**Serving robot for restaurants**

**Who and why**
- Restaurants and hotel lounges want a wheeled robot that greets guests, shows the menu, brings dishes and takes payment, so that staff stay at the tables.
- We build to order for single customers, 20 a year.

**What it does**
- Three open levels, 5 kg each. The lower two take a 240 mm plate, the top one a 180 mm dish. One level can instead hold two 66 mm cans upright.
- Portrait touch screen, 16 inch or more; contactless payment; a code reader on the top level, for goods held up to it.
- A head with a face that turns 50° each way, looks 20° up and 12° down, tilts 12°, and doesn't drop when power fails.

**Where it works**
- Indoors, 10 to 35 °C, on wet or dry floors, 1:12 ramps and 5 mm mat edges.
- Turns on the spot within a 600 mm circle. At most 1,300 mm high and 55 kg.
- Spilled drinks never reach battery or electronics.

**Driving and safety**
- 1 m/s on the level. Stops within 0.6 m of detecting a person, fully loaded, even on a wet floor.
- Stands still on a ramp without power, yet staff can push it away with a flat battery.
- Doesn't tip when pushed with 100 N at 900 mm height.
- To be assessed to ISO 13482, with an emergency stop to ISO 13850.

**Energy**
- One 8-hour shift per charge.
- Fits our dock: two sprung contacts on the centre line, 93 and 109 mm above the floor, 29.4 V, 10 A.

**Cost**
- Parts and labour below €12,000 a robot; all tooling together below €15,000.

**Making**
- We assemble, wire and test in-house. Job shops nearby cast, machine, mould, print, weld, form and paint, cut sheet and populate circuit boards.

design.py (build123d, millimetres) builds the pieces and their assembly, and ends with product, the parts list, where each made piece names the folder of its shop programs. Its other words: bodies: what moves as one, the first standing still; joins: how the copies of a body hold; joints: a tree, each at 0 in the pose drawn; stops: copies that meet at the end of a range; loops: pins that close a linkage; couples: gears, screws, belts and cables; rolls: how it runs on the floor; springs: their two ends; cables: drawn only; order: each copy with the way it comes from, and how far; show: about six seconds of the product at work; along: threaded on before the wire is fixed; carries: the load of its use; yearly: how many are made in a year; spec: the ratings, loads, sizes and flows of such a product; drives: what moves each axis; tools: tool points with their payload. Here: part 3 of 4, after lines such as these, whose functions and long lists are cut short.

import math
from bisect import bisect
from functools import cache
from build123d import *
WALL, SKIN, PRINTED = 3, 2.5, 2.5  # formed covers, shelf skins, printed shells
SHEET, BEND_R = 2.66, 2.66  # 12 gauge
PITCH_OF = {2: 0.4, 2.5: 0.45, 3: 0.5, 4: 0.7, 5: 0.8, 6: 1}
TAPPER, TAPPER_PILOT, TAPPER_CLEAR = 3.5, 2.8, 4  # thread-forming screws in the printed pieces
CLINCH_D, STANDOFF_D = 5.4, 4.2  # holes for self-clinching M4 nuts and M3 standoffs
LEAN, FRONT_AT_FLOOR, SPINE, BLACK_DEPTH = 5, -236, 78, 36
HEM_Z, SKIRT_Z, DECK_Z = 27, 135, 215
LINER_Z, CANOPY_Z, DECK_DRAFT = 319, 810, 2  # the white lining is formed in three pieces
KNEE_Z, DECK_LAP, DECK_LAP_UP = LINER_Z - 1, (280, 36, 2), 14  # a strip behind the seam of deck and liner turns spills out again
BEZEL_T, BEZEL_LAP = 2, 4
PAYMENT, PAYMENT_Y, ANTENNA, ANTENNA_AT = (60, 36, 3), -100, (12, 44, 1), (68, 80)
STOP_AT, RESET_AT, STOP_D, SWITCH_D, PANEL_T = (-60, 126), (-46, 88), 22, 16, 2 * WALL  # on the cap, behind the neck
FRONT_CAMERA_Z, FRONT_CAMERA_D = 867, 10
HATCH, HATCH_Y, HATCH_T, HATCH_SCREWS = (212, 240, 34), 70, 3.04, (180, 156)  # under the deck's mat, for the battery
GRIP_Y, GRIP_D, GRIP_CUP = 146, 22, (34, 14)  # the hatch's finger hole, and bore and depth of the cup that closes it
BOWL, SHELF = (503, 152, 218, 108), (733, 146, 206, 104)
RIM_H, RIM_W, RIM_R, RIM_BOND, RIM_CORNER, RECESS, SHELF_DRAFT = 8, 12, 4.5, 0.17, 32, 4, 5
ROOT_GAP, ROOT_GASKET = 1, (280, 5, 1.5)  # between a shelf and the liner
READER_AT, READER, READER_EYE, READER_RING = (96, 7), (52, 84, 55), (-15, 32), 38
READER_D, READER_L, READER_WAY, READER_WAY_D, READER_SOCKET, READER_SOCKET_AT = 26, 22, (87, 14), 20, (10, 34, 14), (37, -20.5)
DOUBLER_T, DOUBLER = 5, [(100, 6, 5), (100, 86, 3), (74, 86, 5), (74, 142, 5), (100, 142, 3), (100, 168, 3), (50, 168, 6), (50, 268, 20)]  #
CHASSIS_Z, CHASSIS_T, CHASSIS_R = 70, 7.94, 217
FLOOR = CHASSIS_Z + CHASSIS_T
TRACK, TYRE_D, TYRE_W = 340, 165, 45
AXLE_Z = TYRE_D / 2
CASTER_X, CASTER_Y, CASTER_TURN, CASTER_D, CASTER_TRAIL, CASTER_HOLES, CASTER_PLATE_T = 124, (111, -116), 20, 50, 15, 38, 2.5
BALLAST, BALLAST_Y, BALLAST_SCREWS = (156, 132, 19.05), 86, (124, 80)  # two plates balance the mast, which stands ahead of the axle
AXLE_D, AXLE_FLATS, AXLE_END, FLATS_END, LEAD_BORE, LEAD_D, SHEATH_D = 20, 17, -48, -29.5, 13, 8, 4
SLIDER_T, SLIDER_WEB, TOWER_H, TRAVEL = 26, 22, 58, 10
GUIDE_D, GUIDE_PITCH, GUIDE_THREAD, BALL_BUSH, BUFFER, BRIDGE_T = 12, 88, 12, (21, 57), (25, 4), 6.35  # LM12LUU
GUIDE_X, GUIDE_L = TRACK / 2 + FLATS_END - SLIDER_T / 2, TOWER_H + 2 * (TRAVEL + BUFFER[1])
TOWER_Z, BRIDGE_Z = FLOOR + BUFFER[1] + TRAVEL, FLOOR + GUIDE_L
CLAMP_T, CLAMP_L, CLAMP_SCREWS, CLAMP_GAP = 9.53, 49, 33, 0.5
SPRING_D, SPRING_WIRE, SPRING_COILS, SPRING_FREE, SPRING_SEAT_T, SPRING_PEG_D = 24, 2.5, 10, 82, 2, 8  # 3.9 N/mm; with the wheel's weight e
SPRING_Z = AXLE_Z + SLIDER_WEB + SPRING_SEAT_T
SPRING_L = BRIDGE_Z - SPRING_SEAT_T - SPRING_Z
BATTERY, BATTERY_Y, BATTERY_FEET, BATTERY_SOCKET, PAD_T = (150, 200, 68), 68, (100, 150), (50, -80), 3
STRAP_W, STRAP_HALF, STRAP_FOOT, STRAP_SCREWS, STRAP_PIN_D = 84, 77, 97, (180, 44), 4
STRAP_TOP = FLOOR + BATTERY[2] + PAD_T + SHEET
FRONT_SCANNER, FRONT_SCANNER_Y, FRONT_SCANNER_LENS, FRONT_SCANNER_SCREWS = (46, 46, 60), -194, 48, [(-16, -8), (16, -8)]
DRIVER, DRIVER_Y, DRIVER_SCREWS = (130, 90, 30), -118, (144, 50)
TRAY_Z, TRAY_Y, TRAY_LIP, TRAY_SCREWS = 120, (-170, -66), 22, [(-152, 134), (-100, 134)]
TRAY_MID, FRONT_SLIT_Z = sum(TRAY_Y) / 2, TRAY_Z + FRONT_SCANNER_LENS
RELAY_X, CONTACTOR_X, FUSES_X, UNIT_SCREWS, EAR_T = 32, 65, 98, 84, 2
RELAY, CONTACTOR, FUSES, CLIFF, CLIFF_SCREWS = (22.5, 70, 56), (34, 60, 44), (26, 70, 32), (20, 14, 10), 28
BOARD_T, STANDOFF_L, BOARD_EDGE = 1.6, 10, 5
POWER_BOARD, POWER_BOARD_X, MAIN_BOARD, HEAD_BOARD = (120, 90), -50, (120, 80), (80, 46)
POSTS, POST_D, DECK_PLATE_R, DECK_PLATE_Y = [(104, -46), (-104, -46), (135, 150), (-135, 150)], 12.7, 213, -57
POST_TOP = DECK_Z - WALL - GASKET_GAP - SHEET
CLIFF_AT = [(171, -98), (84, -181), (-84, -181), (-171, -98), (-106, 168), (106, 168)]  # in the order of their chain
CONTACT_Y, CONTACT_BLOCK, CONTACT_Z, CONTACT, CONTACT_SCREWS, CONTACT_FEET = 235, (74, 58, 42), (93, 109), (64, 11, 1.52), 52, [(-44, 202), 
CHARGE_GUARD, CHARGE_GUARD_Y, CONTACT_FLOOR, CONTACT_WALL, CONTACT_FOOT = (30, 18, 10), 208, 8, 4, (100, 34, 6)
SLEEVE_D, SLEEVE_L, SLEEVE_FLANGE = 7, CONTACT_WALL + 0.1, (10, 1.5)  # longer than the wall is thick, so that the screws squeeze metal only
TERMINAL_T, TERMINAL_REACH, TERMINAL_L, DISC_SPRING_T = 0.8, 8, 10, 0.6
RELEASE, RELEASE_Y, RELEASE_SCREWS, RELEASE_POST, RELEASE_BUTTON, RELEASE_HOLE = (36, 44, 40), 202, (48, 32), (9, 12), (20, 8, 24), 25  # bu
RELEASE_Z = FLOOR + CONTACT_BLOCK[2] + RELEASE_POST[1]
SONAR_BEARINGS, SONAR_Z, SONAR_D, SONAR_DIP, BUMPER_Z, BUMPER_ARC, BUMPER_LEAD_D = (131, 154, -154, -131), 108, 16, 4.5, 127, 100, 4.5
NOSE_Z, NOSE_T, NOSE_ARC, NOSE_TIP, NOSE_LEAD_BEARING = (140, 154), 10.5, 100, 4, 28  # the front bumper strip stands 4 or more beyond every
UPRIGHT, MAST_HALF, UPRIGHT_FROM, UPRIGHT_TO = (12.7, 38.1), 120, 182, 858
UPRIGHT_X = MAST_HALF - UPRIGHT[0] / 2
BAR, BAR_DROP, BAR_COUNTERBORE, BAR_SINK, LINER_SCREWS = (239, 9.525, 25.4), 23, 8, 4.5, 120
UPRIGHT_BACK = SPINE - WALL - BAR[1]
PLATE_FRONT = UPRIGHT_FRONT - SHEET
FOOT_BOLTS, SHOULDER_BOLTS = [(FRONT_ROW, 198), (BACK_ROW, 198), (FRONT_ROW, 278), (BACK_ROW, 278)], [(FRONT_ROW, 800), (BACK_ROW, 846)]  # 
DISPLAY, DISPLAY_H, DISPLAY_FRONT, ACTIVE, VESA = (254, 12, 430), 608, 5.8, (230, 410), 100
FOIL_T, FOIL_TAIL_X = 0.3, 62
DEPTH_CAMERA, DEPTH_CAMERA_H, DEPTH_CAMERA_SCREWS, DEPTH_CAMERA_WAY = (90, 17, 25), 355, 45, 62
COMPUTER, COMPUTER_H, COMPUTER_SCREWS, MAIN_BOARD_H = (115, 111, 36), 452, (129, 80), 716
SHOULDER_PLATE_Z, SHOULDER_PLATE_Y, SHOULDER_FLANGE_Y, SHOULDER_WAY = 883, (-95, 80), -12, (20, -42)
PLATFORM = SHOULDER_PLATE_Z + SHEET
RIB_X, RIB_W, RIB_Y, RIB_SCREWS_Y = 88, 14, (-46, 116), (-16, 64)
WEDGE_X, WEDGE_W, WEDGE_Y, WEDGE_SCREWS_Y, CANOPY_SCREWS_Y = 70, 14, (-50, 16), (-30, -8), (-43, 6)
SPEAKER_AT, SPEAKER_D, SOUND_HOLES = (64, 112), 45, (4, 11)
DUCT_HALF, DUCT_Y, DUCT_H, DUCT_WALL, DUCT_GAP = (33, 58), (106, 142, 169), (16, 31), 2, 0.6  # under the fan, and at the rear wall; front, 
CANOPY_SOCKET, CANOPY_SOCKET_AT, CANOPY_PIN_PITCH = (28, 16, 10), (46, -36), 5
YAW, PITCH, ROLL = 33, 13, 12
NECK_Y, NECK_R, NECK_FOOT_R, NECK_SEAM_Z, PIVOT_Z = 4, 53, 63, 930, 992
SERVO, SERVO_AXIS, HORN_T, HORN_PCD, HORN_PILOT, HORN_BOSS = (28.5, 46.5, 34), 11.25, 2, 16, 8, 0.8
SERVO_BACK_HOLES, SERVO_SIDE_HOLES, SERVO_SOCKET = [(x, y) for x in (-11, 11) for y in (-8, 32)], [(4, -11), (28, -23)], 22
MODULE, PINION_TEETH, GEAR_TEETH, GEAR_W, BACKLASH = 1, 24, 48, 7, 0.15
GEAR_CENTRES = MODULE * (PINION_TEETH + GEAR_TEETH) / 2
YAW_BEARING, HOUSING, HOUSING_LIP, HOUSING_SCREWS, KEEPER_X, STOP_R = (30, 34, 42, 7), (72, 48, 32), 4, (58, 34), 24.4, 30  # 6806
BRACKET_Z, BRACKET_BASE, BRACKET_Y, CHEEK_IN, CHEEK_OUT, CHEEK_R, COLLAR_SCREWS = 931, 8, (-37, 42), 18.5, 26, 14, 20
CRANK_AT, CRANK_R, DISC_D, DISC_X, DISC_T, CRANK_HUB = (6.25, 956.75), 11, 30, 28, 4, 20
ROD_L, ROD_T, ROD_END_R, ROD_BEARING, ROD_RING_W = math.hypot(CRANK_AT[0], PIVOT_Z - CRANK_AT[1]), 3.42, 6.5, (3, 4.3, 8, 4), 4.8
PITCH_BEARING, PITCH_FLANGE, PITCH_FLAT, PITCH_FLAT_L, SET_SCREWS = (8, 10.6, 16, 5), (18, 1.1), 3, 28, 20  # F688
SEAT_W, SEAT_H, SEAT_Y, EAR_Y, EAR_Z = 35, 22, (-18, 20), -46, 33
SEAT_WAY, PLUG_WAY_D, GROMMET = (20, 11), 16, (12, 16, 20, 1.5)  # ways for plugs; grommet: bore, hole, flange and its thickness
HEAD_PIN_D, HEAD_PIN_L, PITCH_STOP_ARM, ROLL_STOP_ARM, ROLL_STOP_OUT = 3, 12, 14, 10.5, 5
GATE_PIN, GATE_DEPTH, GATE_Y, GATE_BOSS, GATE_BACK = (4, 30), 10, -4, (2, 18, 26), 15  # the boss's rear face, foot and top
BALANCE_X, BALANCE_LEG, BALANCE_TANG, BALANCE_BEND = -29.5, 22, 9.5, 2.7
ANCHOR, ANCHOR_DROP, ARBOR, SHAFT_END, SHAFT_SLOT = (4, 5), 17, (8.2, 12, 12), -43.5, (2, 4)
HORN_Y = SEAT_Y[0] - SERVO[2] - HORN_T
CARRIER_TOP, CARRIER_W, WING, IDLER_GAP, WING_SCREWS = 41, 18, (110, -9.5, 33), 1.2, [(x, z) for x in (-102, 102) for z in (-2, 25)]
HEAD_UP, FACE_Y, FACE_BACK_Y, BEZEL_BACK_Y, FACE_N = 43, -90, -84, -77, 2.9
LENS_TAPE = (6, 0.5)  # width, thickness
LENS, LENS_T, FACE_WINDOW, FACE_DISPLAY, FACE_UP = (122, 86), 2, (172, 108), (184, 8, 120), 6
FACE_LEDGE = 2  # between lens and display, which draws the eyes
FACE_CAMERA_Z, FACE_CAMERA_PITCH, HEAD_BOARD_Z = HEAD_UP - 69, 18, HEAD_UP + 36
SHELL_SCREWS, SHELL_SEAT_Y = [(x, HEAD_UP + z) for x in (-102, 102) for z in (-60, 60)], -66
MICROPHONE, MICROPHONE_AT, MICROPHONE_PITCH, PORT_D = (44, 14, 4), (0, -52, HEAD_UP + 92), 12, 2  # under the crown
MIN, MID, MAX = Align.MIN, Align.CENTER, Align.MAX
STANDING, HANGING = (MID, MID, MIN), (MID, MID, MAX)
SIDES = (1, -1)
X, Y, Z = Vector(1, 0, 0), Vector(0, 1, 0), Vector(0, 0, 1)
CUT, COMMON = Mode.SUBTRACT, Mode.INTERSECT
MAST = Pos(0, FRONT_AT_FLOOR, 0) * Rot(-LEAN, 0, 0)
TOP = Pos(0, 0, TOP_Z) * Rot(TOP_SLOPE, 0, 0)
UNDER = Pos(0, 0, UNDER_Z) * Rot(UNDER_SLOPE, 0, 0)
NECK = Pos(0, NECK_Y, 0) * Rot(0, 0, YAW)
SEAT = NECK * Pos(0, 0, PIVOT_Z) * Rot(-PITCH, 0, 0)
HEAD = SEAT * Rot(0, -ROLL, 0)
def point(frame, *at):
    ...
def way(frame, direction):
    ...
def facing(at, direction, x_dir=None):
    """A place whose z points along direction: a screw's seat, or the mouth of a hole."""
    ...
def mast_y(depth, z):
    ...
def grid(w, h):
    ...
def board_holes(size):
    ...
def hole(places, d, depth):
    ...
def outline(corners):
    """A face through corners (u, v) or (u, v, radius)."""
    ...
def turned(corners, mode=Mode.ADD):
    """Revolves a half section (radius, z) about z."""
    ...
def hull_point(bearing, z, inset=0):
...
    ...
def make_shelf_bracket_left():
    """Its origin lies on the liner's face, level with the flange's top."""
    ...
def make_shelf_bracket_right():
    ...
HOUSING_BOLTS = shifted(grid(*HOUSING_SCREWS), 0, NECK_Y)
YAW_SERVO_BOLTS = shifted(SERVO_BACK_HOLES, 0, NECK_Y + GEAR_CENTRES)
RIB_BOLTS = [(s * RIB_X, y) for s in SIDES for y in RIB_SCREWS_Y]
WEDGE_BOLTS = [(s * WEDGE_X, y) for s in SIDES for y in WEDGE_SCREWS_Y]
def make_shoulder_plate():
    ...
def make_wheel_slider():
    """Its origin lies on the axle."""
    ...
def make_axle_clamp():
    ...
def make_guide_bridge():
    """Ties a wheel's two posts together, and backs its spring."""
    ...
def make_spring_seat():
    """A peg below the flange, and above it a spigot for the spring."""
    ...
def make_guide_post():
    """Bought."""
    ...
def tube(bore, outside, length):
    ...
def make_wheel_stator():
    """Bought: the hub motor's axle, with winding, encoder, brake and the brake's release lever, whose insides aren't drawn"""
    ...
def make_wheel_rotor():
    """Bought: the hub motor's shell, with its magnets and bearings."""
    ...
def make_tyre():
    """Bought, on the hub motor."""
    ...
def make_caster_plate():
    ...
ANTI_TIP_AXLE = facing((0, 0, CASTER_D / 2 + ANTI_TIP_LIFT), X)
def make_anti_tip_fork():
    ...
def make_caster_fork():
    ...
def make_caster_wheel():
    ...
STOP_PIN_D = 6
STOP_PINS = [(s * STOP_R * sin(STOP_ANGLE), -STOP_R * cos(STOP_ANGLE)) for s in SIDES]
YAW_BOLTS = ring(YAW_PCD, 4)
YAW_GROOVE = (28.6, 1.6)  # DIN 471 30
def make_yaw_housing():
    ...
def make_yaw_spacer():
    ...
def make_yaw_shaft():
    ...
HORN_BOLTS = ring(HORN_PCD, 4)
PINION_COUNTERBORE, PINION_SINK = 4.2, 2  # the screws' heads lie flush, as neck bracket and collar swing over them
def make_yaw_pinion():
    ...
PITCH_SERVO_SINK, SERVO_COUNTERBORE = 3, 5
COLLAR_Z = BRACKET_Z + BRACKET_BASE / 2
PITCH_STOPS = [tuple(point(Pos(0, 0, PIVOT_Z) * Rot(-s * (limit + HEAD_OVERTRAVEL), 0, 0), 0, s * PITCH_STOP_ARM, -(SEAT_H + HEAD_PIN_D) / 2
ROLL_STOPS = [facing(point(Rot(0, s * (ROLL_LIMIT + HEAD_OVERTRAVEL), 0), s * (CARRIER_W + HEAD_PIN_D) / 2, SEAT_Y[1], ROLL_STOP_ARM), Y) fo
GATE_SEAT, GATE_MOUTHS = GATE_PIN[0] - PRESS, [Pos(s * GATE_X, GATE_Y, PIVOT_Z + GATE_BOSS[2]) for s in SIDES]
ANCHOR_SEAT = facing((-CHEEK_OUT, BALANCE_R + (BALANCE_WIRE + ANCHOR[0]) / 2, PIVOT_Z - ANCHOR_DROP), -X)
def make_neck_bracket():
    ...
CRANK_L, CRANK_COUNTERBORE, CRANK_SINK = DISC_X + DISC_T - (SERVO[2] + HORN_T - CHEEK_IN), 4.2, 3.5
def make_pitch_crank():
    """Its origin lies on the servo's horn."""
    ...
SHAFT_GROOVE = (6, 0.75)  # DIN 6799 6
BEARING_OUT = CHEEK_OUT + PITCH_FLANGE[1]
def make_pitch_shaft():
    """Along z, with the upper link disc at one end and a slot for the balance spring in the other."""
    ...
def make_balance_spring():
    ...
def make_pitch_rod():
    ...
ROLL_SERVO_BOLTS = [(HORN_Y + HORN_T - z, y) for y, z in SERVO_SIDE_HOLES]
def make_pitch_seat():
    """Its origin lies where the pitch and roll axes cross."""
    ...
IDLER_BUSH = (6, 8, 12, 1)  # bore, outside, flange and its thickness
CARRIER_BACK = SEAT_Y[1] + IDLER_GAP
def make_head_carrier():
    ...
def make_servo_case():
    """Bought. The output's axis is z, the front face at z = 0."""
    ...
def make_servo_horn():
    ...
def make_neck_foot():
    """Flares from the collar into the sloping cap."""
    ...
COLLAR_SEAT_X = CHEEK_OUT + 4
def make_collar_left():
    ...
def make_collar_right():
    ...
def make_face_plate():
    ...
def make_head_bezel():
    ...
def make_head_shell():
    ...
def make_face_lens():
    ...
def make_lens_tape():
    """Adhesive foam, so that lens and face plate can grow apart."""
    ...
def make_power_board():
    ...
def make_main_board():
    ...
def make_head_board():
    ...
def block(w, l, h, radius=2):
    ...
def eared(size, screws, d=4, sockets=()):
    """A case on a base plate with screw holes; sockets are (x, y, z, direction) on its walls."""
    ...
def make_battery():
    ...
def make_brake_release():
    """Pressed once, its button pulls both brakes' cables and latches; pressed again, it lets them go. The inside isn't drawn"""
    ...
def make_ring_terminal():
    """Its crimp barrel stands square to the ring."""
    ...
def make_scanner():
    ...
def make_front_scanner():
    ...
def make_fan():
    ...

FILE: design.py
def make_computer():
    with BuildPart() as computer:
        add(eared(COMPUTER, grid(*COMPUTER_SCREWS), sockets=[(x, s * COMPUTER[1] / 2, 18, s * Y) for x in range(-45, 46, 15) for s in SIDES]))
        turned([(12, COMPUTER[2]), (36, COMPUTER[2]), (36, COMPUTER[2] - 8), (12, COMPUTER[2] - 8)], mode=CUT)  # the fan
        with Locations((0, 0, COMPUTER[2] - 5)):
            with PolarLocations(23, 9):
                Box(24, 1.2, 6)
    return computer.part


def make_body_display():
    """18.5 inch, VESA 100. Its back boss ends at z = 0, the screen faces +z."""
    w, t, h = DISPLAY
    boss = PLATE_FRONT - DISPLAY_FRONT - t
    with BuildPart() as display:
        add(Pos(0, 0, boss) * block(w, h, t))
        add(block(VESA + 24, VESA + 24, boss, 8))
        hole([facing((*at, 0), -Z) for at in grid(VESA, VESA)], 4, 9)
    return display.part


def make_depth_camera():
    w, t, h = DEPTH_CAMERA
    with BuildPart() as camera:
        add(block(w, h, t, h / 2 - 0.5))
        hole([(x, 0, t) for x in (-28, -10, 10, 28)], 8, 1)
        hole([facing((*at, 0), -Z) for at in DEPTH_CAMERA_HOLES], 3, 7)
    return camera.part


FACE_DISPLAY_Y = FACE_Y + LENS_T + FACE_LEDGE
HEAD_BOARD_POSTS = shifted(board_holes(HEAD_BOARD), 0, HEAD_BOARD_Z)
HEAD_BOARD_Y = FACE_DISPLAY_Y + FACE_DISPLAY[1] + 5


def make_face_display():
    """8 inch, in the head's frame, with four posts for the head board."""
    with BuildPart() as display:
        with Locations((0, FACE_DISPLAY_Y, HEAD_UP + FACE_UP)):
            Box(*FACE_DISPLAY, align=(MID, MIN, MID))
        posts = [facing((x, HEAD_BOARD_Y, z), Y) for x, z in HEAD_BOARD_POSTS]
        with Locations(*posts):
            Cylinder(2.75, 5, align=HANGING)
        hole(posts, 3, 6)
    return display.part


def barrel(*corners):
    with BuildPart() as unit:
        turned(corners)
    return unit.part


def make_stop_button():
    return barrel((0, 24), (17, 24, 6), (20, 15), (9, 15), (9, 7), (14.5, 7), (14.5, 0), (STOP_D / 2, 0), (STOP_D / 2, -14), (0, -14))


def make_stop_contacts():
    return barrel((STOP_D / 2, -PANEL_T), (14.5, -PANEL_T), (14.5, -30), (0, -30), (0, -16), (STOP_D / 2, -16))


def make_push_switch():
    return barrel((0, 2), (6, 2), (6, 1.5), (9.5, 1.5), (9.5, 0), (SWITCH_D / 2, 0), (SWITCH_D / 2, -28), (0, -28))


def make_sonar():
    return barrel((0, 1.4), (10, 1.4, 1), (10, 0), (SONAR_D / 2 + 0.1, 0), (SONAR_D / 2 + 0.1, -16), (0, -16))


def make_speaker():
    return barrel((SPEAKER_D / 2 - 3, 0), (SPEAKER_D / 2, 0), (SPEAKER_D / 2, 4), (13, 11), (13, 18), (0, 18), (0, 7), (8, 7))


def make_front_camera():
    return barrel((0, -1), (FRONT_CAMERA_D / 2 - 0.5, -1), (FRONT_CAMERA_D / 2, -1.5), (FRONT_CAMERA_D / 2, -24), (0, -24))


def make_goods_reader():
    """It clips in from outside."""
    r, ring_r = READER_D / 2, READER_RING / 2
    return barrel((0, 0.4), (7, 0.4), (ring_r - 3, 1.5), (ring_r, 1.5, 1), (ring_r, 0), (r, 0), (r, -PRINTED), (r + 0.6, -PRINTED), (r - 0.5, -PRINTED - 4), (r - 0.5, -READER_L), (0, -READER_L))


def make_grommet():
    bore, waist, flange, t = GROMMET
    return barrel((bore / 2, t), (flange / 2, t), (flange / 2, 0), (waist / 2, 0), (waist / 2, -SHEET), (waist / 2 + 0.7, -SHEET), (waist / 2 - 0.3, -SHEET - t), (bore / 2, -SHEET - t))


def make_bumper_strip():
    r = hull_point(180, BUMPER_Z).Y + 0.3
    with BuildPart() as strip:
        revolve(Plane.XZ * outline([(r, -4), (r + 4, -4, 2.5), (r + 4, 4, 2.5), (r, 4)]), Axis.Z, BUMPER_ARC)
    return strip.part


def make_front_bumper_strip():
    """As it lies on the hull, with a tapered cap at each end."""
    sections, end = [], NOSE_ARC // 2
    for bearing in (-end, *range(NOSE_TIP - end, end - NOSE_TIP + 1, 2), end):
        low, high = (hull_point(bearing, z) for z in NOSE_Z)
        middle, out = (low + high) / 2, nose_normal(bearing) * (NOSE_T if abs(bearing) < end else NOSE_T / 4)
        sections.append(Wire([Edge.make_spline([low, middle + out, high], [out, -out]), Edge.make_line(high, low)]))
    with BuildPart() as edge:
        add(Solid.make_loft(sections))
    return edge.part


def flanged(bore, outside, length, flange, flange_t):
    """The flange's outer face lies at z = 0, the rest below it."""
    return barrel((bore / 2, 0), (flange / 2, 0), (flange / 2, -flange_t), (outside / 2, -flange_t), (outside / 2, -length), (bore / 2, -length))


def inner_ring(bearing):
    return tube(bearing[0], bearing[1], bearing[3])


def outer_ring(bearing):
    return tube(bearing[1] + 0.1, bearing[2], bearing[3])


def clip(groove, outside, t, gap):
    with BuildPart() as part:
        add(tube(groove, outside, t))
        Box(outside, gap, t, align=(MIN, MID, MIN), mode=CUT)
    return part.part


def nut(d, flats, height):
    with BuildPart() as part:
        extrude(hexagon(flats), amount=height)
        hole([(0, 0, height)], d, height)
    return part.part


def screw(head, key, shank):
    """head: its half section from the top down; shank: (diameter, length) steps below it."""
    with BuildPart() as part:
        z, steps = head[-1][1], []
        for d, length in shank:
            steps += [(d / 2, z), (d / 2, z := z - length)]
        turned([(0, head[0][1]), *dict.fromkeys(head + steps), (0, z)])
        extrude(Plane.XY.offset(head[0][1]) * hexagon(key), amount=-0.6 * key, mode=CUT)
    return part.part


def shoulder_screw(shoulder, length, d, thread):
    r, h = 0.82 * shoulder, 0.7 * shoulder
    return screw([(r - 0.5, h), (r, h - 0.5), (r, 0)], shoulder / 2, [(shoulder, length), (d, thread)])


@cache
def standard(name):
    """A screw, pin, nut or standoff by its standard's name."""
    if name == "CLINCH M4":
        return barrel((2, 2), (3.95, 2), (3.95, 0), (CLINCH_D / 2, 0), (CLINCH_D / 2, -0.9), (2, -0.9))
    kind, size = name.split()
    d, length = (float(n) for n in size.lstrip("M").split("x"))
    key, shank = {2: 1.5, 2.5: 2, 3: 2.5, 4: 3, 5: 4, 6: 5}.get(d), [(d, length)]
    if kind == "ISO4762":
        r = {2: 1.9, 2.5: 2.25, 3: 2.75, 4: 3.5, 5: 4.25, 6: 5}[d]
        return screw([(r - d / 10, d), (r, 0.9 * d), (r, 0)], key, shank)
    if kind == "ISO7380":
        return screw([(0.42 * d, 0.55 * d), (0.86 * d, 0.22 * d), (0.95 * d, 0.08 * d), (0.95 * d, 0)], 0.62 * d, shank)
    if kind == "ISO10642":
        return screw([(1.12 * d, 0), (d / 2, -0.62 * d)], 0.62 * d, [(d, length - 0.62 * d)])
    if kind == "ISO4026":
        return screw([(d / 2, 0)], d / 2, shank)
    if kind == "WOOD":
        return screw([(d, 0), (d / 2, -d / 2)], 2, [(d, length - d / 2)])
    if kind == "TAPPING":
        return screw([(2.25, 2.9), (3.3, 1.7), (3.3, 0)], 2, shank)
    if kind == "STANDOFF":
        return tube(d, STANDOFF_D, length)
    return barrel((0, 0), (d / 2, 0), (d / 2, length), (0, length))


# Places. Of a pair the left one comes first.

ORIGIN, FLIP, FORWARD, BACKWARD = Location(), Rot(180, 0, 0), Rot(90, 0, 0), Rot(-90, 0, 0)
WHEELS = [facing((s * TRACK / 2, 0, AXLE_Z), s * X, Y) for s in SIDES]
SLIDERS, BRIDGES = ([Pos(s * GUIDE_X, 0, z) for s in SIDES] for z in (AXLE_Z, BRIDGE_Z))
SPRINGS = [Pos(s * GUIDE_X, 0, SPRING_Z) for s in SIDES]
CONTACT_SEATS = [facing((x, CONTACT_Y - SLEEVE_L - SLEEVE_FLANGE[1], z), -Y, -x * X) for x, z in CONTACT_HOLES]  # on the sleeves' flanges
TERMINALS = CONTACT_SEATS[1:3]  # minus, plus
CONTACT_WASHERS = [at * Pos(0, 0, TERMINAL_T * (at in TERMINALS)) for at in CONTACT_SEATS]
RELEASE_PLACE = Pos(0, RELEASE_Y, RELEASE_Z)
PLATE = MAST * Pos(0, PLATE_FRONT, 0) * FORWARD  # the display plate's front face
DEPTH_CAMERAS = [PLATE * Pos(0, 0, -SHEET) * seat for seat in CAMERA_SEATS]
FRONT_SCANNER_PLACE = Pos(0, FRONT_SCANNER_Y, TRAY_Z)
STOP, RESET = TOP * Pos(*STOP_AT), TOP * Pos(*RESET_AT)

ANTENNAS = [TOP * Pos(s * ANTENNA_AT[0], ANTENNA_AT[1], -PANEL_T) * FLIP for s in SIDES]
FAN_PLACE, CANOPY_SOCKET_PLACE = DUCT_PLACE * Pos(0, 0, DUCT_H[0]), UNDER * Pos(*CANOPY_SOCKET_AT, WALL)
POWER_BOARD_PLACE = Pos(POWER_BOARD_X, TRAY_MID, TRAY_Z - SHEET + STANDOFF_L)
MAIN_BOARD_PLACE = PLATE * Pos(0, MAIN_BOARD_H, -STANDOFF_L) * Rot(0, 180, 0)
HEAD_BOARD_PLACE = HEAD * Pos(0, HEAD_BOARD_Y, HEAD_BOARD_Z) * BACKWARD
BRACKETS = [Pos(0, mast_y(SPINE, bracket_top(shelf)), bracket_top(shelf)) for shelf in (BOWL, SHELF)]
GUARD_PLACE = Pos(0, CHARGE_GUARD_Y, FLOOR + CONTACT_FLOOR)
READER_PLACE = Pos(*READER_AT, SHELF[0] - RECESS)
READER_SOCKET_PLACE = BRACKETS[1] * Pos(MAST_HALF - READER_SOCKET[0] / 2, *READER_SOCKET_AT)
HOUSING_PLACE = Pos(0, NECK_Y, PLATFORM)
YAW_BEARINGS = [HOUSING_PLACE * Pos(0, 0, z) for z in (HOUSING_LIP, HOUSING[2] - YAW_BEARING[3])]
YAW_SERVO = Pos(0, NECK_Y + GEAR_CENTRES, PLATFORM + SERVO[2])
YAW_HORN = YAW_SERVO * Rot(0, 0, 180 / PINION_TEETH - YAW * GEAR_TEETH / PINION_TEETH)
PITCH_SERVO = NECK * facing((SERVO[2] - CHEEK_IN, *CRANK_AT), X, -Z)
PITCH_HORN = PITCH_SERVO * Rot(0, 0, -PITCH)
PITCH_SHAFT = SEAT * facing((0, 0, 0), X, -Z)
BALANCE = NECK * facing((BALANCE_X, 0, PIVOT_Z), -X, Y)
PITCH_BEARINGS = [NECK * facing((s * BEARING_OUT, 0, PIVOT_Z), s * X, -Z) for s in SIDES]
ROD_ENDS = [at * Pos(0, s * CRANK_R) for s in SIDES for at in (PITCH_SHAFT * Pos(0, 0, DISC_X + DISC_T), PITCH_HORN * Pos(0, 0, HORN_T + CRANK_L))]
RODS = [facing((a.position + b.position) / 2, way(NECK, X), a.position - b.position) * Pos(0, 0, (ROD_RING_W - ROD_T) / 2) for a, b in (ROD_ENDS[:2], ROD_ENDS[2:])]
ROLL_SERVO, ROLL_HORN = (frame * Pos(0, HORN_Y + HORN_T, 0) * FORWARD for frame in (SEAT, HEAD))
IDLER = HEAD * Pos(0, CARRIER_BACK + SHEET + IDLER_BUSH[3], 0) * BACKWARD
FACE = HEAD * Pos(0, FACE_DISPLAY_Y, 0) * FORWARD  # the face display's glass
MICROPHONE_PLACE = HEAD * Pos(MICROPHONE_AT) * FLIP


def on(frame, places, z=0, turn=ORIGIN):
    return [frame * Pos(x, y, z) * turn for x, y in places]


def on_uprights(holes):
    """Seats on the uprights' outer faces, from (depth, height along the mast)."""
    return [MAST * facing((s * (MAST_HALF + SHEET), *at), s * X, Y) for s in SIDES for at in holes]


BAR_SEATS = [MAST * Pos(s * UPRIGHT_X, UPRIGHT_BACK, h) * BACKWARD for s in SIDES for h in BAR_HEIGHTS]

# Standard screws, nuts and pins, each with the places of its copies. Those in metal threads get medium thread-locking compound
FASTENERS = {
    "Caster screw": ("ISO4762 M5x8", on(ORIGIN, CASTER_BOLTS, CHASSIS_Z - CASTER_PLATE_T, FLIP)),
    "Ballast screw": ("ISO4762 M6x45", on(ORIGIN, BALLAST_BOLTS, CHASSIS_Z - 2 * BALLAST[2], FLIP)),
    "Cliff sensor screw": ("ISO4762 M3x8", on(ORIGIN, CLIFF_BOLTS, FLOOR + EAR_T)),
    "Guide screw": ("ISO4762 M6x16", on(ORIGIN, GUIDES, CHASSIS_Z, FLIP)),
    "Bridge screw": ("ISO4762 M6x16", on(ORIGIN, GUIDES, BRIDGE_Z + BRIDGE_T)),
    "Side frame screw": ("ISO4762 M5x10", on(ORIGIN, FRAME_BOLTS, FLOOR + SHEET)),
    "Driver screw": ("ISO4762 M4x8", on(ORIGIN, DRIVER_BOLTS, FLOOR + EAR_T)),
    "Axle clamp screw": ("ISO4762 M5x20", on(ORIGIN, grid(2 * GUIDE_X, CLAMP_SCREWS), AXLE_Z - AXLE_FLATS / 2 - CLAMP_T, FLIP)),
    "Scanner screw": ("ISO7380 M3x8", on(Pos(0, BATTERY_Y), SCANNER_BOLTS, STRAP_TOP - SHEET, FLIP)),
    "Strap pin": (f"ISO2338 {STRAP_PIN_D}x12", on(Pos(0, BATTERY_Y), STRAP_PINS, CHASSIS_Z)),
    "Strap screw": ("ISO4762 M5x10", on(ORIGIN, STRAP_BOLTS, FLOOR + SHEET)),
    "Contact screw": ("ISO7380 M3x12", [facing((x, CONTACT_Y + CONTACT[2], z), Y) for x, z in CONTACT_HOLES]),
    "Contact block screw": ("ISO4762 M4x12", on(ORIGIN, CONTACT_FEET, FLOOR + CONTACT_FOOT[2])),
    "Release screw": ("TAPPING 3.5x13", on(RELEASE_PLACE, grid(*RELEASE_SCREWS), EAR_T)),
    "Tray screw": ("ISO4762 M4x8", [facing((s * (MAST_HALF + SHEET), *at), s * X) for s in SIDES for at in TRAY_SCREWS]),
    "Switchgear screw": ("ISO4762 M4x8", on(ORIGIN, UNIT_BOLTS, TRAY_Z + EAR_T)),
    "Front scanner screw": ("ISO7380 M3x8", on(ORIGIN, FRONT_SCANNER_BOLTS, TRAY_Z - SHEET, FLIP)),
    "Tray nut": ("CLINCH M4", on(ORIGIN, UNIT_BOLTS, TRAY_Z - SHEET, FLIP) + [facing((s * (MAST_HALF - SHEET), *at), -s * X) for s in SIDES for at in TRAY_SCREWS]),
    "Power board standoff": (f"STANDOFF M3x{STANDOFF_L}", on(ORIGIN, POWER_BOARD_POSTS, TRAY_Z - SHEET)),
    "Power board screw": ("ISO4762 M3x6", on(POWER_BOARD_PLACE, board_holes(POWER_BOARD), BOARD_T)),
    "Post screw": ("ISO4762 M5x16", on(ORIGIN, POSTS, CHASSIS_Z, FLIP)),
    "Upright screw": ("ISO4762 M5x12", on_uprights(FOOT_BOLTS)),
    "Display plate screw": ("ISO7380 M5x12", on(PLATE, PLATE_HOLES)),
    "Display screw": ("ISO4762 M4x10", on(PLATE, VESA_HOLES, -SHEET, FLIP)),
    "Depth camera screw": ("ISO4762 M3x8", [seat for at in DEPTH_CAMERAS for seat in on(at, DEPTH_CAMERA_HOLES, -SHEET, FLIP)]),
    "Computer screw": ("ISO4762 M4x8", on(PLATE, COMPUTER_HOLES, -SHEET - EAR_T, FLIP)),
    "Computer nut": ("CLINCH M4", on(PLATE, COMPUTER_HOLES)),
    "Main board standoff": (f"STANDOFF M3x{STANDOFF_L}", on(PLATE, MAIN_BOARD_POSTS, 0, FLIP)),
    "Main board screw": ("ISO4762 M3x6", on(PLATE, MAIN_BOARD_POSTS, -STANDOFF_L - BOARD_T, FLIP)),
    "Shoulder plate screw": ("ISO4762 M5x12", on_uprights(SHOULDER_BOLTS)),
    "Skirt screw": ("TAPPING 3.5x19", on(ORIGIN, BLOCK_HOLES, CHASSIS_Z, FLIP)),
    "Lug screw": ("TAPPING 3.5x13", on(PLATE, LUG_HOLES, -SHEET, FLIP)),
    "Deck screw": ("ISO10642 M4x16", on(ORIGIN, POSTS, DECK_Z - 0.12)),
    "Hatch screw": ("ISO10642 M4x10", on(ORIGIN, HATCH_BOLTS, DECK_Z - WALL + HATCH_T - 0.12)),
    "Hatch nut": ("CLINCH M4", on(ORIGIN, HATCH_BOLTS, POST_TOP, FLIP)),
    "Crossbar screw": ("ISO4762 M4x12", [at * Pos(0, 0, BAR[1] - BAR_SINK) for at in BAR_SEATS]),
    "Bracket screw": ("ISO4762 M5x12", on_uprights(SHELF_BOLTS)),
    "Liner screw": ("ISO7380 M4x10", LINER_SEATS),
    "Wedge screw": ("TAPPING 3.5x13", on(ORIGIN, WEDGE_BOLTS, PLATFORM)),
    "Rib screw": ("TAPPING 3.5x13", on(ORIGIN, RIB_BOLTS, SHOULDER_PLATE_Z, FLIP)),
    "Canopy screw": ("WOOD 3.5x13", [at * Pos(0, 0, TAPPER - CANOPY_SINK / 2) for at in CANOPY_SEATS]),
    "Fan screw": ("ISO7380 M3x25", FAN_SEATS),
    "Shelf screw": ("ISO7380 M4x8", [Pos(x, y, shelf[0] - RECESS) for shelf in (BOWL, SHELF) for x, y in shelf_screws(shelf)]),
    "Bracket nut": ("CLINCH M4", [Pos(x, y, bracket_top(shelf) - SHEET) * FLIP for shelf in (BOWL, SHELF) for x, y in shelf_screws(shelf)]),
    "Yaw housing screw": ("ISO4762 M4x10", on(ORIGIN, HOUSING_BOLTS, SHOULDER_PLATE_Z, FLIP)),
    "Keeper screw": ("ISO7380 M4x8", [HOUSING_PLACE * Pos(s * KEEPER_X, 0, HOUSING[2] + 0.8) for s in SIDES]),
    "Yaw stop pin": (f"ISO2338 {STOP_PIN_D}x20", on(HOUSING_PLACE, STOP_PINS, HOUSING[2] - 8)),
    "Yaw servo screw": ("ISO4762 M2.5x6", on(ORIGIN, YAW_SERVO_BOLTS, SHOULDER_PLATE_Z, FLIP)),
    "Pinion screw": ("ISO4762 M2x8", on(YAW_HORN, HORN_BOLTS, HORN_T + GEAR_W - PINION_SINK)),
    "Neck bracket screw": ("ISO4762 M3x12", on(NECK, YAW_BOLTS, BRACKET_Z + BRACKET_BASE)),
    "Yaw dog pin": (f"ISO2338 {STOP_PIN_D}x16", [NECK * Pos(0, -STOP_R, BRACKET_Z + BRACKET_BASE - 16)]),
    "Pitch stop pin": (f"ISO2338 {HEAD_PIN_D}x{HEAD_PIN_L}", [NECK * facing((CHEEK_OUT - HEAD_PIN_L, *at), X) for at in PITCH_STOPS]),
    "Roll stop pin": (f"ISO2338 {HEAD_PIN_D}x{HEAD_PIN_L}", [SEAT * at * Pos(0, 0, ROLL_STOP_OUT - HEAD_PIN_L) for at in ROLL_STOPS]),
    "Gate pin": (f"ISO2338 {GATE_PIN[0]}x{GATE_PIN[1]}", [NECK * at * Pos(0, 0, -GATE_DEPTH) for at in GATE_MOUTHS]),
    "Pitch servo screw": ("ISO4762 M2.5x8", on(PITCH_SERVO, SERVO_BACK_HOLES, CHEEK_IN - SERVO[2] - CHEEK_OUT + PITCH_SERVO_SINK, FLIP)),
    "Crank screw": ("ISO4762 M2x14", on(PITCH_HORN, HORN_BOLTS, HORN_T + CRANK_L - CRANK_SINK)),
    "Rod screw": ("ISO7380 M3x8", [at * Pos(0, 0, ROD_RING_W) for at in ROD_ENDS]),
    "Seat set screw": ("ISO4026 M4x6", [SEAT * Pos(s * SET_SCREWS / 2, 0, PITCH_FLAT + 6) for s in SIDES]),
    "Roll servo screw": ("ISO4762 M2.5x6", [SEAT * facing((s * SEAT_W / 2, *at), s * X) for s in SIDES for at in ROLL_SERVO_BOLTS]),
    "Carrier screw": ("ISO4762 M2x6", on(ROLL_HORN, HORN_BOLTS, HORN_T + SHEET)),
    "Collar screw": ("ISO4762 M3x10", [NECK * facing((s * COLLAR_SEAT_X, y * COLLAR_SCREWS / 2, COLLAR_Z), s * X) for s in SIDES for y in SIDES]),
    "Head board screw": ("ISO4762 M3x6", [HEAD * facing((x, HEAD_BOARD_Y + BOARD_T, z), Y) for x, z in HEAD_BOARD_POSTS]),
    "Face screw": ("TAPPING 3.5x13", [HEAD * facing((x, HORN_Y, z), Y) for x, z in WING_SCREWS]),
    "Head shell screw": ("TAPPING 3.5x13", [HEAD * facing((x, SHELL_SEAT_Y + 3, z), Y) for x, z in SHELL_SCREWS]),
}


def copies(piece, places):
    return [at * piece for at in places]


def fasteners(name):
    return copies(standard(FASTENERS[name][0]), FASTENERS[name][1])


if __name__ == "__main__":
    servo_case, servo_horn, caster_wheel, push_switch = make_servo_case(), make_servo_horn(), make_caster_wheel(), make_push_switch()
    unit_screws = [(0, s * UNIT_SCREWS / 2) for s in SIDES]
    assembly = Compound(children=[
        # Base
        Pos(0, 0, CHASSIS_Z) * make_chassis_plate(),  # Chassis plate-1
        *copies(make_caster_plate(), CASTER_PLATES),  # Caster plate
        *copies(make_caster_fork(), on(ORIGIN, CASTERS)),  # Caster fork
        *copies(caster_wheel, [facing((x, y + CASTER_TRAIL, CASTER_D / 2), X) for x, y in CASTERS]),  # Caster wheel
        *copies(make_anti_tip_fork(), ANTI_TIPS),  # Anti-tip fork
        *copies(caster_wheel, [at * ANTI_TIP_AXLE for at in ANTI_TIPS]),  # Anti-tip wheel
        *copies(make_ballast_plate(), [Pos(0, BALLAST_Y, CHASSIS_Z - k * BALLAST[2]) for k in (1, 2)]),  # Ballast plate
        *copies(eared(CLIFF, [(s * CLIFF_SCREWS / 2, 0) for s in SIDES], 3), on(ORIGIN, CLIFF_AT, FLOOR)),  # Cliff sensor
        ORIGIN * make_side_frame_left(),  # Side frame left-1
        ORIGIN * make_side_frame_right(),  # Side frame right-1
        Pos(0, DRIVER_Y, FLOOR) * eared(DRIVER, grid(*DRIVER_SCREWS), sockets=[(x, -DRIVER[1] / 2, 15, -Y) for x in (-48, -16, 16, 48)] + [(s * DRIVER[0] / 2, 10, 15, s * X) for s in SIDES]),  # Wheel driver-1
        Pos(0, BATTERY_Y, FLOOR) * make_battery(),  # Battery-1
        Pos(0, BATTERY_Y, FLOOR + BATTERY[2] - 1) * make_battery_pad(),  # Battery pad-1
        Pos(0, BATTERY_Y) * make_battery_strap(),  # Battery strap-1
        Pos(0, BATTERY_Y, STRAP_TOP) * make_scanner(),  # Laser scanner-1
        Pos(0, CONTACT_Y, FLOOR) * make_contact_block(),  # Contact block-1
        *copies(make_charge_contact(), [Pos(0, CONTACT_Y, z) * BACKWARD for z in CONTACT_Z]),  # Charge contact
        *copies(make_contact_sleeve(), [Pos(x, CONTACT_Y, z) * BACKWARD for x, z in CONTACT_HOLES]),  # Contact sleeve
        *copies(make_ring_terminal(), TERMINALS),  # Ring terminal
        *copies(tube(3.2, 7, DISC_SPRING_T), CONTACT_WASHERS),  # Contact spring washer
        *copies(nut(3, 5.5, 2.4), [at * Pos(0, 0, DISC_SPRING_T) for at in CONTACT_WASHERS]),  # Contact nut
        RELEASE_PLACE * make_brake_release(),  # Brake release-1
        GUARD_PLACE * block(*CHARGE_GUARD),  # Charge guard-1
        ORIGIN * make_equipment_tray(),  # Equipment tray-1
        FRONT_SCANNER_PLACE * make_front_scanner(),  # Front scanner-1
        POWER_BOARD_PLACE * make_power_board(),  # Power board-1
        Pos(RELAY_X, TRAY_MID, TRAY_Z) * eared(RELAY, unit_screws),  # Safety relay-1
        Pos(CONTACTOR_X, TRAY_MID, TRAY_Z) * eared(CONTACTOR, unit_screws),  # Contactor-1
        Pos(FUSES_X, TRAY_MID, TRAY_Z) * eared(FUSES, unit_screws),  # Fuse block-1
        *copies(make_deck_post(), on(ORIGIN, POSTS, FLOOR)),  # Deck post
        Pos(0, 0, POST_TOP) * make_deck_plate(),  # Deck plate-1
        Pos(0, 0, POST_TOP + SHEET) * make_deck_gasket(),  # Deck gasket-1
        # Suspension and wheels
        *copies(make_guide_post(), on(ORIGIN, GUIDES, FLOOR)),  # Guide post
        *copies(make_guide_bridge(), BRIDGES),  # Guide bridge
        *copies(make_wheel_slider(), SLIDERS),  # Wheel slider
        *copies(tube(GUIDE_D, BALL_BUSH[0] - 0.03, BALL_BUSH[1]), on(ORIGIN, GUIDES, TOWER_Z + (TOWER_H - BALL_BUSH[1]) / 2)),  # Ball bush
        *copies(make_axle_clamp(), [at * Pos(0, 0, -AXLE_FLATS / 2 - CLAMP_T) for at in SLIDERS]),  # Axle clamp
        *copies(make_spring_seat(), [at * Pos(0, 0, SLIDER_WEB) for at in SLIDERS] + [at * FLIP for at in BRIDGES]),  # Spring seat
        *copies(tube(SPRING_D - 2 * SPRING_WIRE, SPRING_D, SPRING_L), SPRINGS),  # Suspension spring
        *copies(tube(GUIDE_D - 0.2, *BUFFER), on(ORIGIN, GUIDES, BRIDGE_Z - BUFFER[1])),  # Bump washer
        *copies(tube(GUIDE_D - 0.2, *BUFFER), on(ORIGIN, GUIDES, FLOOR)),  # Rebound washer
        *copies(make_wheel_stator(), WHEELS),  # Wheel stator
        *copies(make_wheel_rotor(), WHEELS),  # Wheel rotor
        *copies(make_tyre(), WHEELS),  # Tyre
        # Mast
        *copies(make_upright(), [MAST * Pos(s * UPRIGHT_X, UPRIGHT_MID, UPRIGHT_FROM) for s in SIDES]),  # Upright
        PLATE * Pos(0, 0, -SHEET) * make_display_plate(),  # Display plate-1
        PLATE * Pos(0, DISPLAY_H) * make_body_display(),  # Body display-1
        *copies(make_depth_camera(), DEPTH_CAMERAS),  # Depth camera
        PLATE * Pos(0, COMPUTER_H, -SHEET) * FLIP * make_computer(),  # Computer-1
        MAIN_BOARD_PLACE * make_main_board(),  # Main board-1
        *copies(make_crossbar(), [MAST * Pos(0, UPRIGHT_BACK, h) for h in BAR_HEIGHTS]),  # Crossbar
        *copies(make_shelf_bracket_left(), BRACKETS),  # Shelf bracket left
        *copies(make_shelf_bracket_right(), BRACKETS),  # Shelf bracket right
        READER_SOCKET_PLACE * block(*READER_SOCKET, 1),  # Reader socket-1
        ORIGIN * make_shoulder_plate(),  # Shoulder plate-1
        Pos(*SHOULDER_WAY, PLATFORM) * make_grommet(),  # Grommet-1
        # Covers
        MAST * make_front_shell(),  # Front shell-1
        MAST * Pos(0, WALL, 0) * FORWARD * make_pane(),  # Pane-1
        MAST * Pos(0, WALL + BEZEL_T, 0) * FORWARD * make_screen_bezel(),  # Screen bezel-1
        MAST * Pos(0, WALL + FOIL_T, DISPLAY_H) * FORWARD * block(ACTIVE[0] - 1, ACTIVE[1] - 1, FOIL_T, 3),  # Touch foil-1
        *copies(make_shell_lug(), LUGS),  # Shell lug
        ORIGIN * make_front_bumper_strip(),  # Front bumper strip-1
        *copies(make_shell_block(), BLOCKS[:2]),  # Shell block
        *copies(make_skirt_block(), BLOCKS[2:]),  # Skirt block
        ORIGIN * make_rear_skirt(),  # Rear skirt-1
        *copies(make_rim_tab(), TABS),  # Rim tab
        *copies(make_sonar(), SONARS),  # Sonar
        Pos(0, 0, BUMPER_Z) * Rot(0, 0, 90 - BUMPER_ARC / 2) * make_bumper_strip(),  # Bumper strip-1
        ORIGIN * make_deck(),  # Deck-1
        Pos(0, mast_y(SPINE - WALL, KNEE_Z), KNEE_Z) * Rot(DECK_DRAFT, 0, 0) * FORWARD * Pos(0, DECK_LAP_UP - DECK_LAP[1] / 2) * make_deck_lap(),  # Deck lap-1
        Pos(0, HATCH_Y, DECK_Z - WALL) * make_deck_hatch(),  # Deck hatch-1
        Pos(0, GRIP_Y, DECK_Z - WALL) * make_grip_cup(),  # Grip cup-1
        Pos(0, 0, DECK_Z) * make_deck_mat(),  # Deck mat-1
        MAST * make_liner(),  # Liner-1
        *copies(make_root_gasket(), [on_liner(0, shelf[0] - ROOT_GASKET[1] / 2) for shelf in (BOWL, SHELF)]),  # Root gasket
        ORIGIN * make_canopy_liner(),  # Canopy liner-1
        *copies(make_canopy_wedge(), [Pos(s * WEDGE_X, 0, SHOULDER_PLATE_Z) for s in SIDES]),  # Canopy wedge
        *copies(make_speaker(), SPEAKERS),  # Speaker
        DUCT_PLACE * make_fan_duct(),  # Fan duct-1
        FAN_PLACE * make_fan(),  # Fan-1
        CANOPY_SOCKET_PLACE * block(*CANOPY_SOCKET, 1),  # Canopy socket-1
        POWER_SWITCH * push_switch,  # Power switch-1
        RESET * push_switch,  # Reset button-1
        *copies(nut(SWITCH_D, 19, 3), [POWER_SWITCH * Pos(0, 0, -CANOPY_OVER - WALL - 3), RESET * Pos(0, 0, -PANEL_T - 3)]),  # Switch nut
        STOP * make_stop_button(),  # Stop button-1
        STOP * make_stop_contacts(),  # Stop contacts-1
        TOP * make_shoulder(),  # Shoulder-1
        TOP * Pos(0, 0, -WALL) * make_shoulder_cap(),  # Shoulder cap-1
        TOP * Pos(0, NECK_Y, -WALL) * make_neck_ring(),  # Neck ring-1
        TOP * Pos(0, 0, -PANEL_T) * make_cap_doubler(),  # Cap doubler-1
        *copies(make_shoulder_rib(), [Pos(s * RIB_X, 0, PLATFORM) for s in SIDES]),  # Shoulder rib
        FRONT_CAMERA * make_front_camera(),  # Front camera-1
        TOP * Pos(0, PAYMENT_Y, -WALL) * FLIP * block(*PAYMENT),  # Payment reader-1
        *copies(block(*ANTENNA), ANTENNAS),  # Antenna
        # Shelves
        ORIGIN * make_bowl_top(),  # Bowl top-1
        ORIGIN * make_bowl_underside(),  # Bowl underside-1
        Pos(0, 0, BOWL[0] - RECESS) * make_bowl_mat(),  # Bowl mat-1
        *copies(make_cup_well(), on(ORIGIN, CUPS, bracket_top(BOWL))),  # Cup well
        ORIGIN * make_shelf_top(),  # Shelf top-1
        ORIGIN * make_shelf_underside(),  # Shelf underside-1
        Pos(0, 0, SHELF[0] - RECESS) * make_shelf_mat(),  # Shelf mat-1

        *copies(make_shelf_doubler(), [at * Pos(0, 0, -DOUBLER_T) for at in BRACKETS]),  # Shelf doubler
        READER_PLACE * make_reader_housing(),  # Reader housing-1
        READER_PLACE * READER_MOUTH * make_goods_reader(),  # Goods reader-1
        # Neck
        HOUSING_PLACE * make_yaw_housing(),  # Yaw housing-1
        *copies(inner_ring(YAW_BEARING), YAW_BEARINGS),  # Yaw bearing inner
        *copies(outer_ring(YAW_BEARING), YAW_BEARINGS),  # Yaw bearing outer
        YAW_BEARINGS[0] * Pos(0, 0, YAW_BEARING[3]) * make_yaw_spacer(),  # Yaw spacer-1
        *copies(tube(4.3, 9, 0.8), [HOUSING_PLACE * Pos(s * KEEPER_X, 0, HOUSING[2]) for s in SIDES]),  # Keeper washer
        NECK * make_yaw_shaft(),  # Yaw shaft-1
        NECK * Pos(0, 0, PLATFORM + HOUSING_LIP - 1.5) * clip(YAW_GROOVE[0], 34, 1.5, 6),  # Yaw circlip-1
        YAW_SERVO * servo_case,  # Yaw servo-1
        YAW_HORN * servo_horn,  # Yaw servo horn-1
        YAW_HORN * Pos(0, 0, HORN_T) * make_yaw_pinion(),  # Yaw pinion-1
        NECK * make_neck_bracket(),  # Neck bracket-1
        PITCH_SERVO * servo_case,  # Pitch servo-1
        PITCH_HORN * servo_horn,  # Pitch servo horn-1
        PITCH_HORN * Pos(0, 0, HORN_T) * make_pitch_crank(),  # Pitch crank-1
        *copies(make_pitch_rod(), RODS),  # Pitch rod
        *copies(tube(*ROD_BEARING[:2], ROD_RING_W), ROD_ENDS),  # Rod bearing inner
        *copies(outer_ring(ROD_BEARING), [at * Pos(0, 0, (ROD_RING_W - ROD_BEARING[3]) / 2) for at in ROD_ENDS]),  # Rod bearing outer
        PITCH_SHAFT * make_pitch_shaft(),  # Pitch shaft-1
        *copies(inner_ring(PITCH_BEARING), [at * FLIP for at in PITCH_BEARINGS]),  # Pitch bearing inner
        *copies(flanged(PITCH_BEARING[1] + 0.1, *PITCH_BEARING[2:], *PITCH_FLANGE), PITCH_BEARINGS),  # Pitch bearing outer
        PITCH_SHAFT * Pos(0, 0, -BEARING_OUT - 0.1 - SHAFT_GROOVE[1]) * clip(SHAFT_GROOVE[0], 12, 0.7, 5),  # Pitch clip-1
        PITCH_SHAFT * Pos(0, 0, -BEARING_OUT - 1) * FLIP * tube(*ARBOR),  # Spring arbor-1
        BALANCE * make_balance_spring(),  # Balance spring-1
        NECK * ANCHOR_SEAT * Pos(0, 0, ANCHOR[1]) * shoulder_screw(*ANCHOR, 3, 6),  # Spring anchor-1
        SEAT * make_pitch_seat(),  # Pitch seat-1
        ROLL_SERVO * servo_case,  # Roll servo-1
        ROLL_HORN * servo_horn,  # Roll servo horn-1
        IDLER * flanged(IDLER_BUSH[0] + 0.05, IDLER_BUSH[1] + 0.04, 4, *IDLER_BUSH[2:]),  # Idler bush-1
        SEAT * Pos(0, SEAT_Y[1] + 5, 0) * BACKWARD * shoulder_screw(IDLER_BUSH[0], 5, 5, 8),  # Idler screw-1
        ORIGIN * make_neck_foot(),  # Neck foot-1
        NECK * make_collar_left(),  # Collar left-1
        NECK * make_collar_right(),  # Collar right-1
        # Head
        HEAD * make_head_carrier(),  # Head carrier-1
        HEAD * make_face_plate(),  # Face plate-1
        FACE * Pos(0, 0, FACE_LEDGE - LENS_TAPE[1]) * make_lens_tape(),  # Lens tape-1
        FACE * Pos(0, 0, FACE_LEDGE) * make_face_lens(),  # Face lens-1
        HEAD * make_face_display(),  # Face display-1
        HEAD_BOARD_PLACE * make_head_board(),  # Head board-1
        FACE * Pos(0, FACE_CAMERA_Z) * FLIP * block(48, 12, 6),  # Face camera-1
        MICROPHONE_PLACE * block(*MICROPHONE),  # Microphone board-1
        HEAD * make_head_bezel(),  # Head bezel-1
        HEAD * make_head_shell(),  # Head shell-1
        # Fasteners
        *fasteners("Caster screw"),  # Caster screw
        *fasteners("Ballast screw"),  # Ballast screw
        *fasteners("Cliff sensor screw"),  # Cliff sensor screw
        *fasteners("Guide screw"),  # Guide screw
        *fasteners("Bridge screw"),  # Bridge screw
        *fasteners("Side frame screw"),  # Side frame screw
        *fasteners("Driver screw"),  # Driver screw
        *fasteners("Axle clamp screw"),  # Axle clamp screw
        *fasteners("Scanner screw"),  # Scanner screw
        *fasteners("Strap pin"),  # Strap pin
        *fasteners("Strap screw"),  # Strap screw
        *fasteners("Contact screw"),  # Contact screw
        *fasteners("Contact block screw"),  # Contact block screw
        *fasteners("Release screw"),  # Release screw
        *fasteners("Tray screw"),  # Tray screw
        *fasteners("Switchgear screw"),  # Switchgear screw
        *fasteners("Front scanner screw"),  # Front scanner screw
        *fasteners("Tray nut"),  # Tray nut
        *fasteners("Power board standoff"),  # Power board standoff
        *fasteners("Power board screw"),  # Power board screw
        *fasteners("Post screw"),  # Post screw
        *fasteners("Upright screw"),  # Upright screw
        *fasteners("Display plate screw"),  # Display plate screw
        *fasteners("Display screw"),  # Display screw
        *fasteners("Depth camera screw"),  # Depth camera screw
        *fasteners("Computer screw"),  # Computer screw
        *fasteners("Computer nut"),  # Computer nut
        *fasteners("Main board standoff"),  # Main board standoff
        *fasteners("Main board screw"),  # Main board screw
        *fasteners("Shoulder plate screw"),  # Shoulder plate screw
        *fasteners("Skirt screw"),  # Skirt screw
        *fasteners("Lug screw"),  # Lug screw
        *fasteners("Deck screw"),  # Deck screw
        *fasteners("Hatch screw"),  # Hatch screw
        *fasteners("Hatch nut"),  # Hatch nut
        *fasteners("Crossbar screw"),  # Crossbar screw
        *fasteners("Bracket screw"),  # Bracket screw
        *fasteners("Liner screw"),  # Liner screw
        *fasteners("Wedge screw"),  # Wedge screw
        *fasteners("Rib screw"),  # Rib screw
        *fasteners("Canopy screw"),  # Canopy screw
        *fasteners("Fan screw"),  # Fan screw
        *fasteners("Shelf screw"),  # Shelf screw
        *fasteners("Bracket nut"),  # Bracket nut
        *fasteners("Yaw housing screw"),  # Yaw housing screw
        *fasteners("Keeper screw"),  # Keeper screw
        *fasteners("Yaw stop pin"),  # Yaw stop pin
        *fasteners("Yaw servo screw"),  # Yaw servo screw
        *fasteners("Pinion screw"),  # Pinion screw
        *fasteners("Neck bracket screw"),  # Neck bracket screw
        *fasteners("Yaw dog pin"),  # Yaw dog pin
        *fasteners("Pitch stop pin"),  # Pitch stop pin
        *fasteners("Roll stop pin"),  # Roll stop pin
        *fasteners("Gate pin"),  # Gate pin
        *fasteners("Pitch servo screw"),  # Pitch servo screw
        *fasteners("Crank screw"),  # Crank screw
        *fasteners("Rod screw"),  # Rod screw
        *fasteners("Seat set screw"),  # Seat set screw
        *fasteners("Roll servo screw"),  # Roll servo screw
        *fasteners("Carrier screw"),  # Carrier screw
        *fasteners("Collar screw"),  # Collar screw
        *fasteners("Head board screw"),  # Head board screw
        *fasteners("Face screw"),  # Face screw
        *fasteners("Head shell screw"),  # Head shell screw
    ])


def each(name, count, group=0):
    """The names of so many copies; group 1 is the next so many."""
    return [f"{name}-{group * count + k + 1}" for k in range(count)]


def every(*names):
    return [copy for name in names for copy in each(name, len(FASTENERS[name][1]))]


def one(*names, number=1):
    return [f"{name}-{number}" for name in names]


def xyz(vector):
    return [round(v, 4) for v in vector]


def made(name, material, finish):
    return {name: {"folder": name.lower().replace(" ", "_"), "material": material, "finish": finish}}


def bought(name, what, finish=None, grams=None, **more):
    return {name: {"bought": what, **({"finish": finish} if finish else {}), **({"grams": grams} if grams else {}), **more}}


def threads(places, d, depth, pitch=None, male=False):
    return [{"male": male, "d": d, "pitch": pitch or PITCH_OF[d], "from": xyz(at.position), "to": xyz(point(at, 0, 0, -depth))} for at in places]


def put(names, direction=None, travel=40):
    return [{"put": names, **({"from": xyz(direction), "travel": travel} if direction else {})}]


def drive_in(name, count=None, group=0):
    """Steps for the copies of a fastener, each along its own axis."""
    kind, places = FASTENERS[name]
    steps = {}
    for copy, at in list(zip(every(name), places))[group * (count or 0):][:count]:
        steps.setdefault(tuple(xyz(way(at, Z))), []).append(copy)
    return [step for direction, names in steps.items() for step in put(names, direction, float(kind.partition("x")[2] or 0) + 8)]


def group(name, *steps):
    return [{"group": name, "steps": [step for some in steps for step in some]}]


def hinge(name, on, moves, place, axis, **more):
    return {"name": name, "type": "hinge", "on": on, "moves": moves, "at": xyz(place.position), "axis": xyz(way(place, axis)), **more}


STEEL, ALUMINIUM, BENT_ALUMINIUM = "mild steel S235", "aluminium 6061-T6", "aluminium 5052-H32"
BLACK, WHITE, PALE, FRAME, RAW_PRINT, MAT = "#08080a paint", "white paint", "#d8d2d8 paint", "zinc steel", "light grey plastic", "#dcd8dc rubber"
HAND = ("left", "right")
SERVO_THREADS = threads(on(ORIGIN, SERVO_BACK_HOLES, -SERVO[2], FLIP), 2.5, 5) + threads([facing((s * SERVO[0] / 2, *at), s * X) for s in SIDES for at in SERVO_SIDE_HOLES], 2.5, 4)
SERVOS = {"Yaw": (212, 3), "Pitch": (353, 4.1), "Roll": (212, 3)}  # gearing, stall torque
MOTOR = "brushless hub servo motor 6.5 inch 24 V 150 W, with solid tyre 165 x 45, 4096-count encoder and spring-applied brake 6 N m with hand release by Bowden cable"
CASTER, FIXED_CASTER = (f"{kind} caster 50 mm with top plate 50 x 50, 40 kg" for kind in ("swivel", "fixed"))
SWITCH_THREAD = threads([Pos(0, 0, -1)], SWITCH_D, 16, 1, True)

PIECES = [
    *[made(name, STEEL, FRAME) for name in ("Chassis plate", "Side frame left", "Side frame right", "Equipment tray", "Battery strap", "Shelf bracket left", "Shelf bracket right", "Shoulder plate", "Axle clamp", "Guide bridge", "Deck plate", "Ballast plate")],
    *[made(name, BENT_ALUMINIUM, "aluminium") for name in ("Head carrier", "Pitch rod", "Deck hatch", "Display plate")],
    *[made(name, ALUMINIUM, "aluminium") for name in ("Deck post", "Upright", "Crossbar", "Wheel slider", "Yaw housing", "Yaw spacer", "Yaw shaft", "Neck bracket", "Pitch crank", "Pitch seat")],
    made("Pitch shaft", "stainless steel 303", "stainless steel"),
    made("Yaw pinion", "brass C360", "brass"),
    *[made(name, "spring steel", "steel") for name in ("Suspension spring", "Balance spring")],
    made("Charge contact", "brass C260", "nickel"),
    made("Contact sleeve", "brass C360", "nickel"),
    *[made(name, "foam", "black foam") for name in ("Battery pad", "Lens tape", "Root gasket")],
    made("Deck gasket", "rubber EPDM", "black rubber"),
    *[made(name, "ABS", BLACK) for name in ("Front shell", "Rear skirt", "Shoulder")],
    *[made(name, "ABS", WHITE) for name in ("Deck", "Liner", "Canopy liner", "Bowl top", "Bowl underside", "Shelf top", "Shelf underside")],
    *[made(name, "ABS", PALE) for name in ("Shoulder cap", "Neck ring")],
    *[made(name, "ABS", "black plastic") for name in ("Screen bezel", "Shelf doubler", "Cap doubler", "Deck lap")],
    *[made(name, "acrylic", "#050508 clear") for name in ("Pane", "Face lens")],  # smoked
    *[made(name, "rubber EPDM", MAT) for name in ("Deck mat", "Bowl mat", "Shelf mat")],
    *[made(name, "PA12", BLACK) for name in ("Neck foot", "Collar left", "Collar right", "Face plate", "Cup well", "Contact block")],
    *[made(name, "PA12", WHITE) for name in ("Head bezel", "Head shell", "Reader housing")],
    *[made(name, "PA12", RAW_PRINT) for name in ("Shell block", "Skirt block", "Rim tab", "Shell lug", "Shoulder rib", "Canopy wedge", "Grip cup", "Spring seat", "Fan duct")],
    *[made(name, "FR4", "green") for name in ("Power board", "Main board", "Head board")],
    *[bought(name, kind) for name, (kind, _) in FASTENERS.items()],
    bought("Caster plate", CASTER, "zinc steel", 60),
    bought("Caster fork", CASTER, "zinc steel", 55),
    bought("Caster wheel", CASTER, "grey rubber", 35),
    bought("Anti-tip fork", FIXED_CASTER, "zinc steel", 85),
    bought("Anti-tip wheel", FIXED_CASTER, "grey rubber", 35),
    bought("Wheel stator", MOTOR, "steel", 2200),
    bought("Wheel rotor", MOTOR, "black paint", 1300),
    bought("Tyre", MOTOR, "black rubber", 400, material="TPU"),
    *[bought(f"Yaw bearing {ring}", "ball bearing 6806-2RS, 30 x 42 x 7", "steel", grams) for ring, grams in (("inner", 9), ("outer", 15))],
    *[bought(f"Pitch bearing {ring}", "flanged ball bearing F688-ZZ, 8 x 16 x 5", "steel", grams) for ring, grams in (("inner", 1.4), ("outer", 3))],
    *[bought(f"Rod bearing {ring}", "ball bearing 693-ZZ, 3 x 8 x 4 with extended inner ring", "steel", 0.4) for ring in ("inner", "outer")],
    bought("Ball bush", "linear ball bushing LM12LUU, 12 x 21 x 57, sealed", "steel", 80),
    bought("Guide post", f"hardened and ground linear shaft {GUIDE_D} g6 x {GUIDE_L}, hard-chromed, tapped M6 at both ends", "chrome", 71, threads=threads([Pos(0, 0, GUIDE_L), FLIP], 6, GUIDE_THREAD)),
    bought("Idler bush", "flanged plain bush 6 x 8 x 4", "bronze", 1),
    bought("Pitch clip", "DIN6799 6"),
    bought("Yaw circlip", "snap ring without lugs, for a 30 mm shaft, 1.5 thick", "blackened steel", 3),
    bought("Idler screw", "shoulder screw 6 x 5, M5", "steel", 4, threads=threads([Pos(0, 0, -5)], 5, 8, male=True)),
    bought("Spring anchor", "shoulder screw 4 x 5, M3", "steel", 1.5, threads=threads([Pos(0, 0, -ANCHOR[1])], 3, 6, male=True)),
    bought("Spring arbor", "nylon spacer 8.2 x 12 x 12", "white plastic", 0.8, material="PA6"),
    bought("Keeper washer", "ISO7089 M4"),
    bought("Contact nut", "ISO4032 M3"),
    bought("Contact spring washer", "conical spring washer DIN 6796 3, pressed flat", "steel", 0.2),
    bought("Ring terminal", "tinned copper ring terminal M3 for 1.5 mm2, angled", "nickel", 0.6, material="copper"),
    *[bought(f"{end} washer", "rubber washer 12 x 25 x 4", "black rubber", 2, material="rubber NR") for end in ("Bump", "Rebound")],
    bought("Grommet", "cable grommet 12 x 16", "black rubber", 1, material="rubber EPDM"),
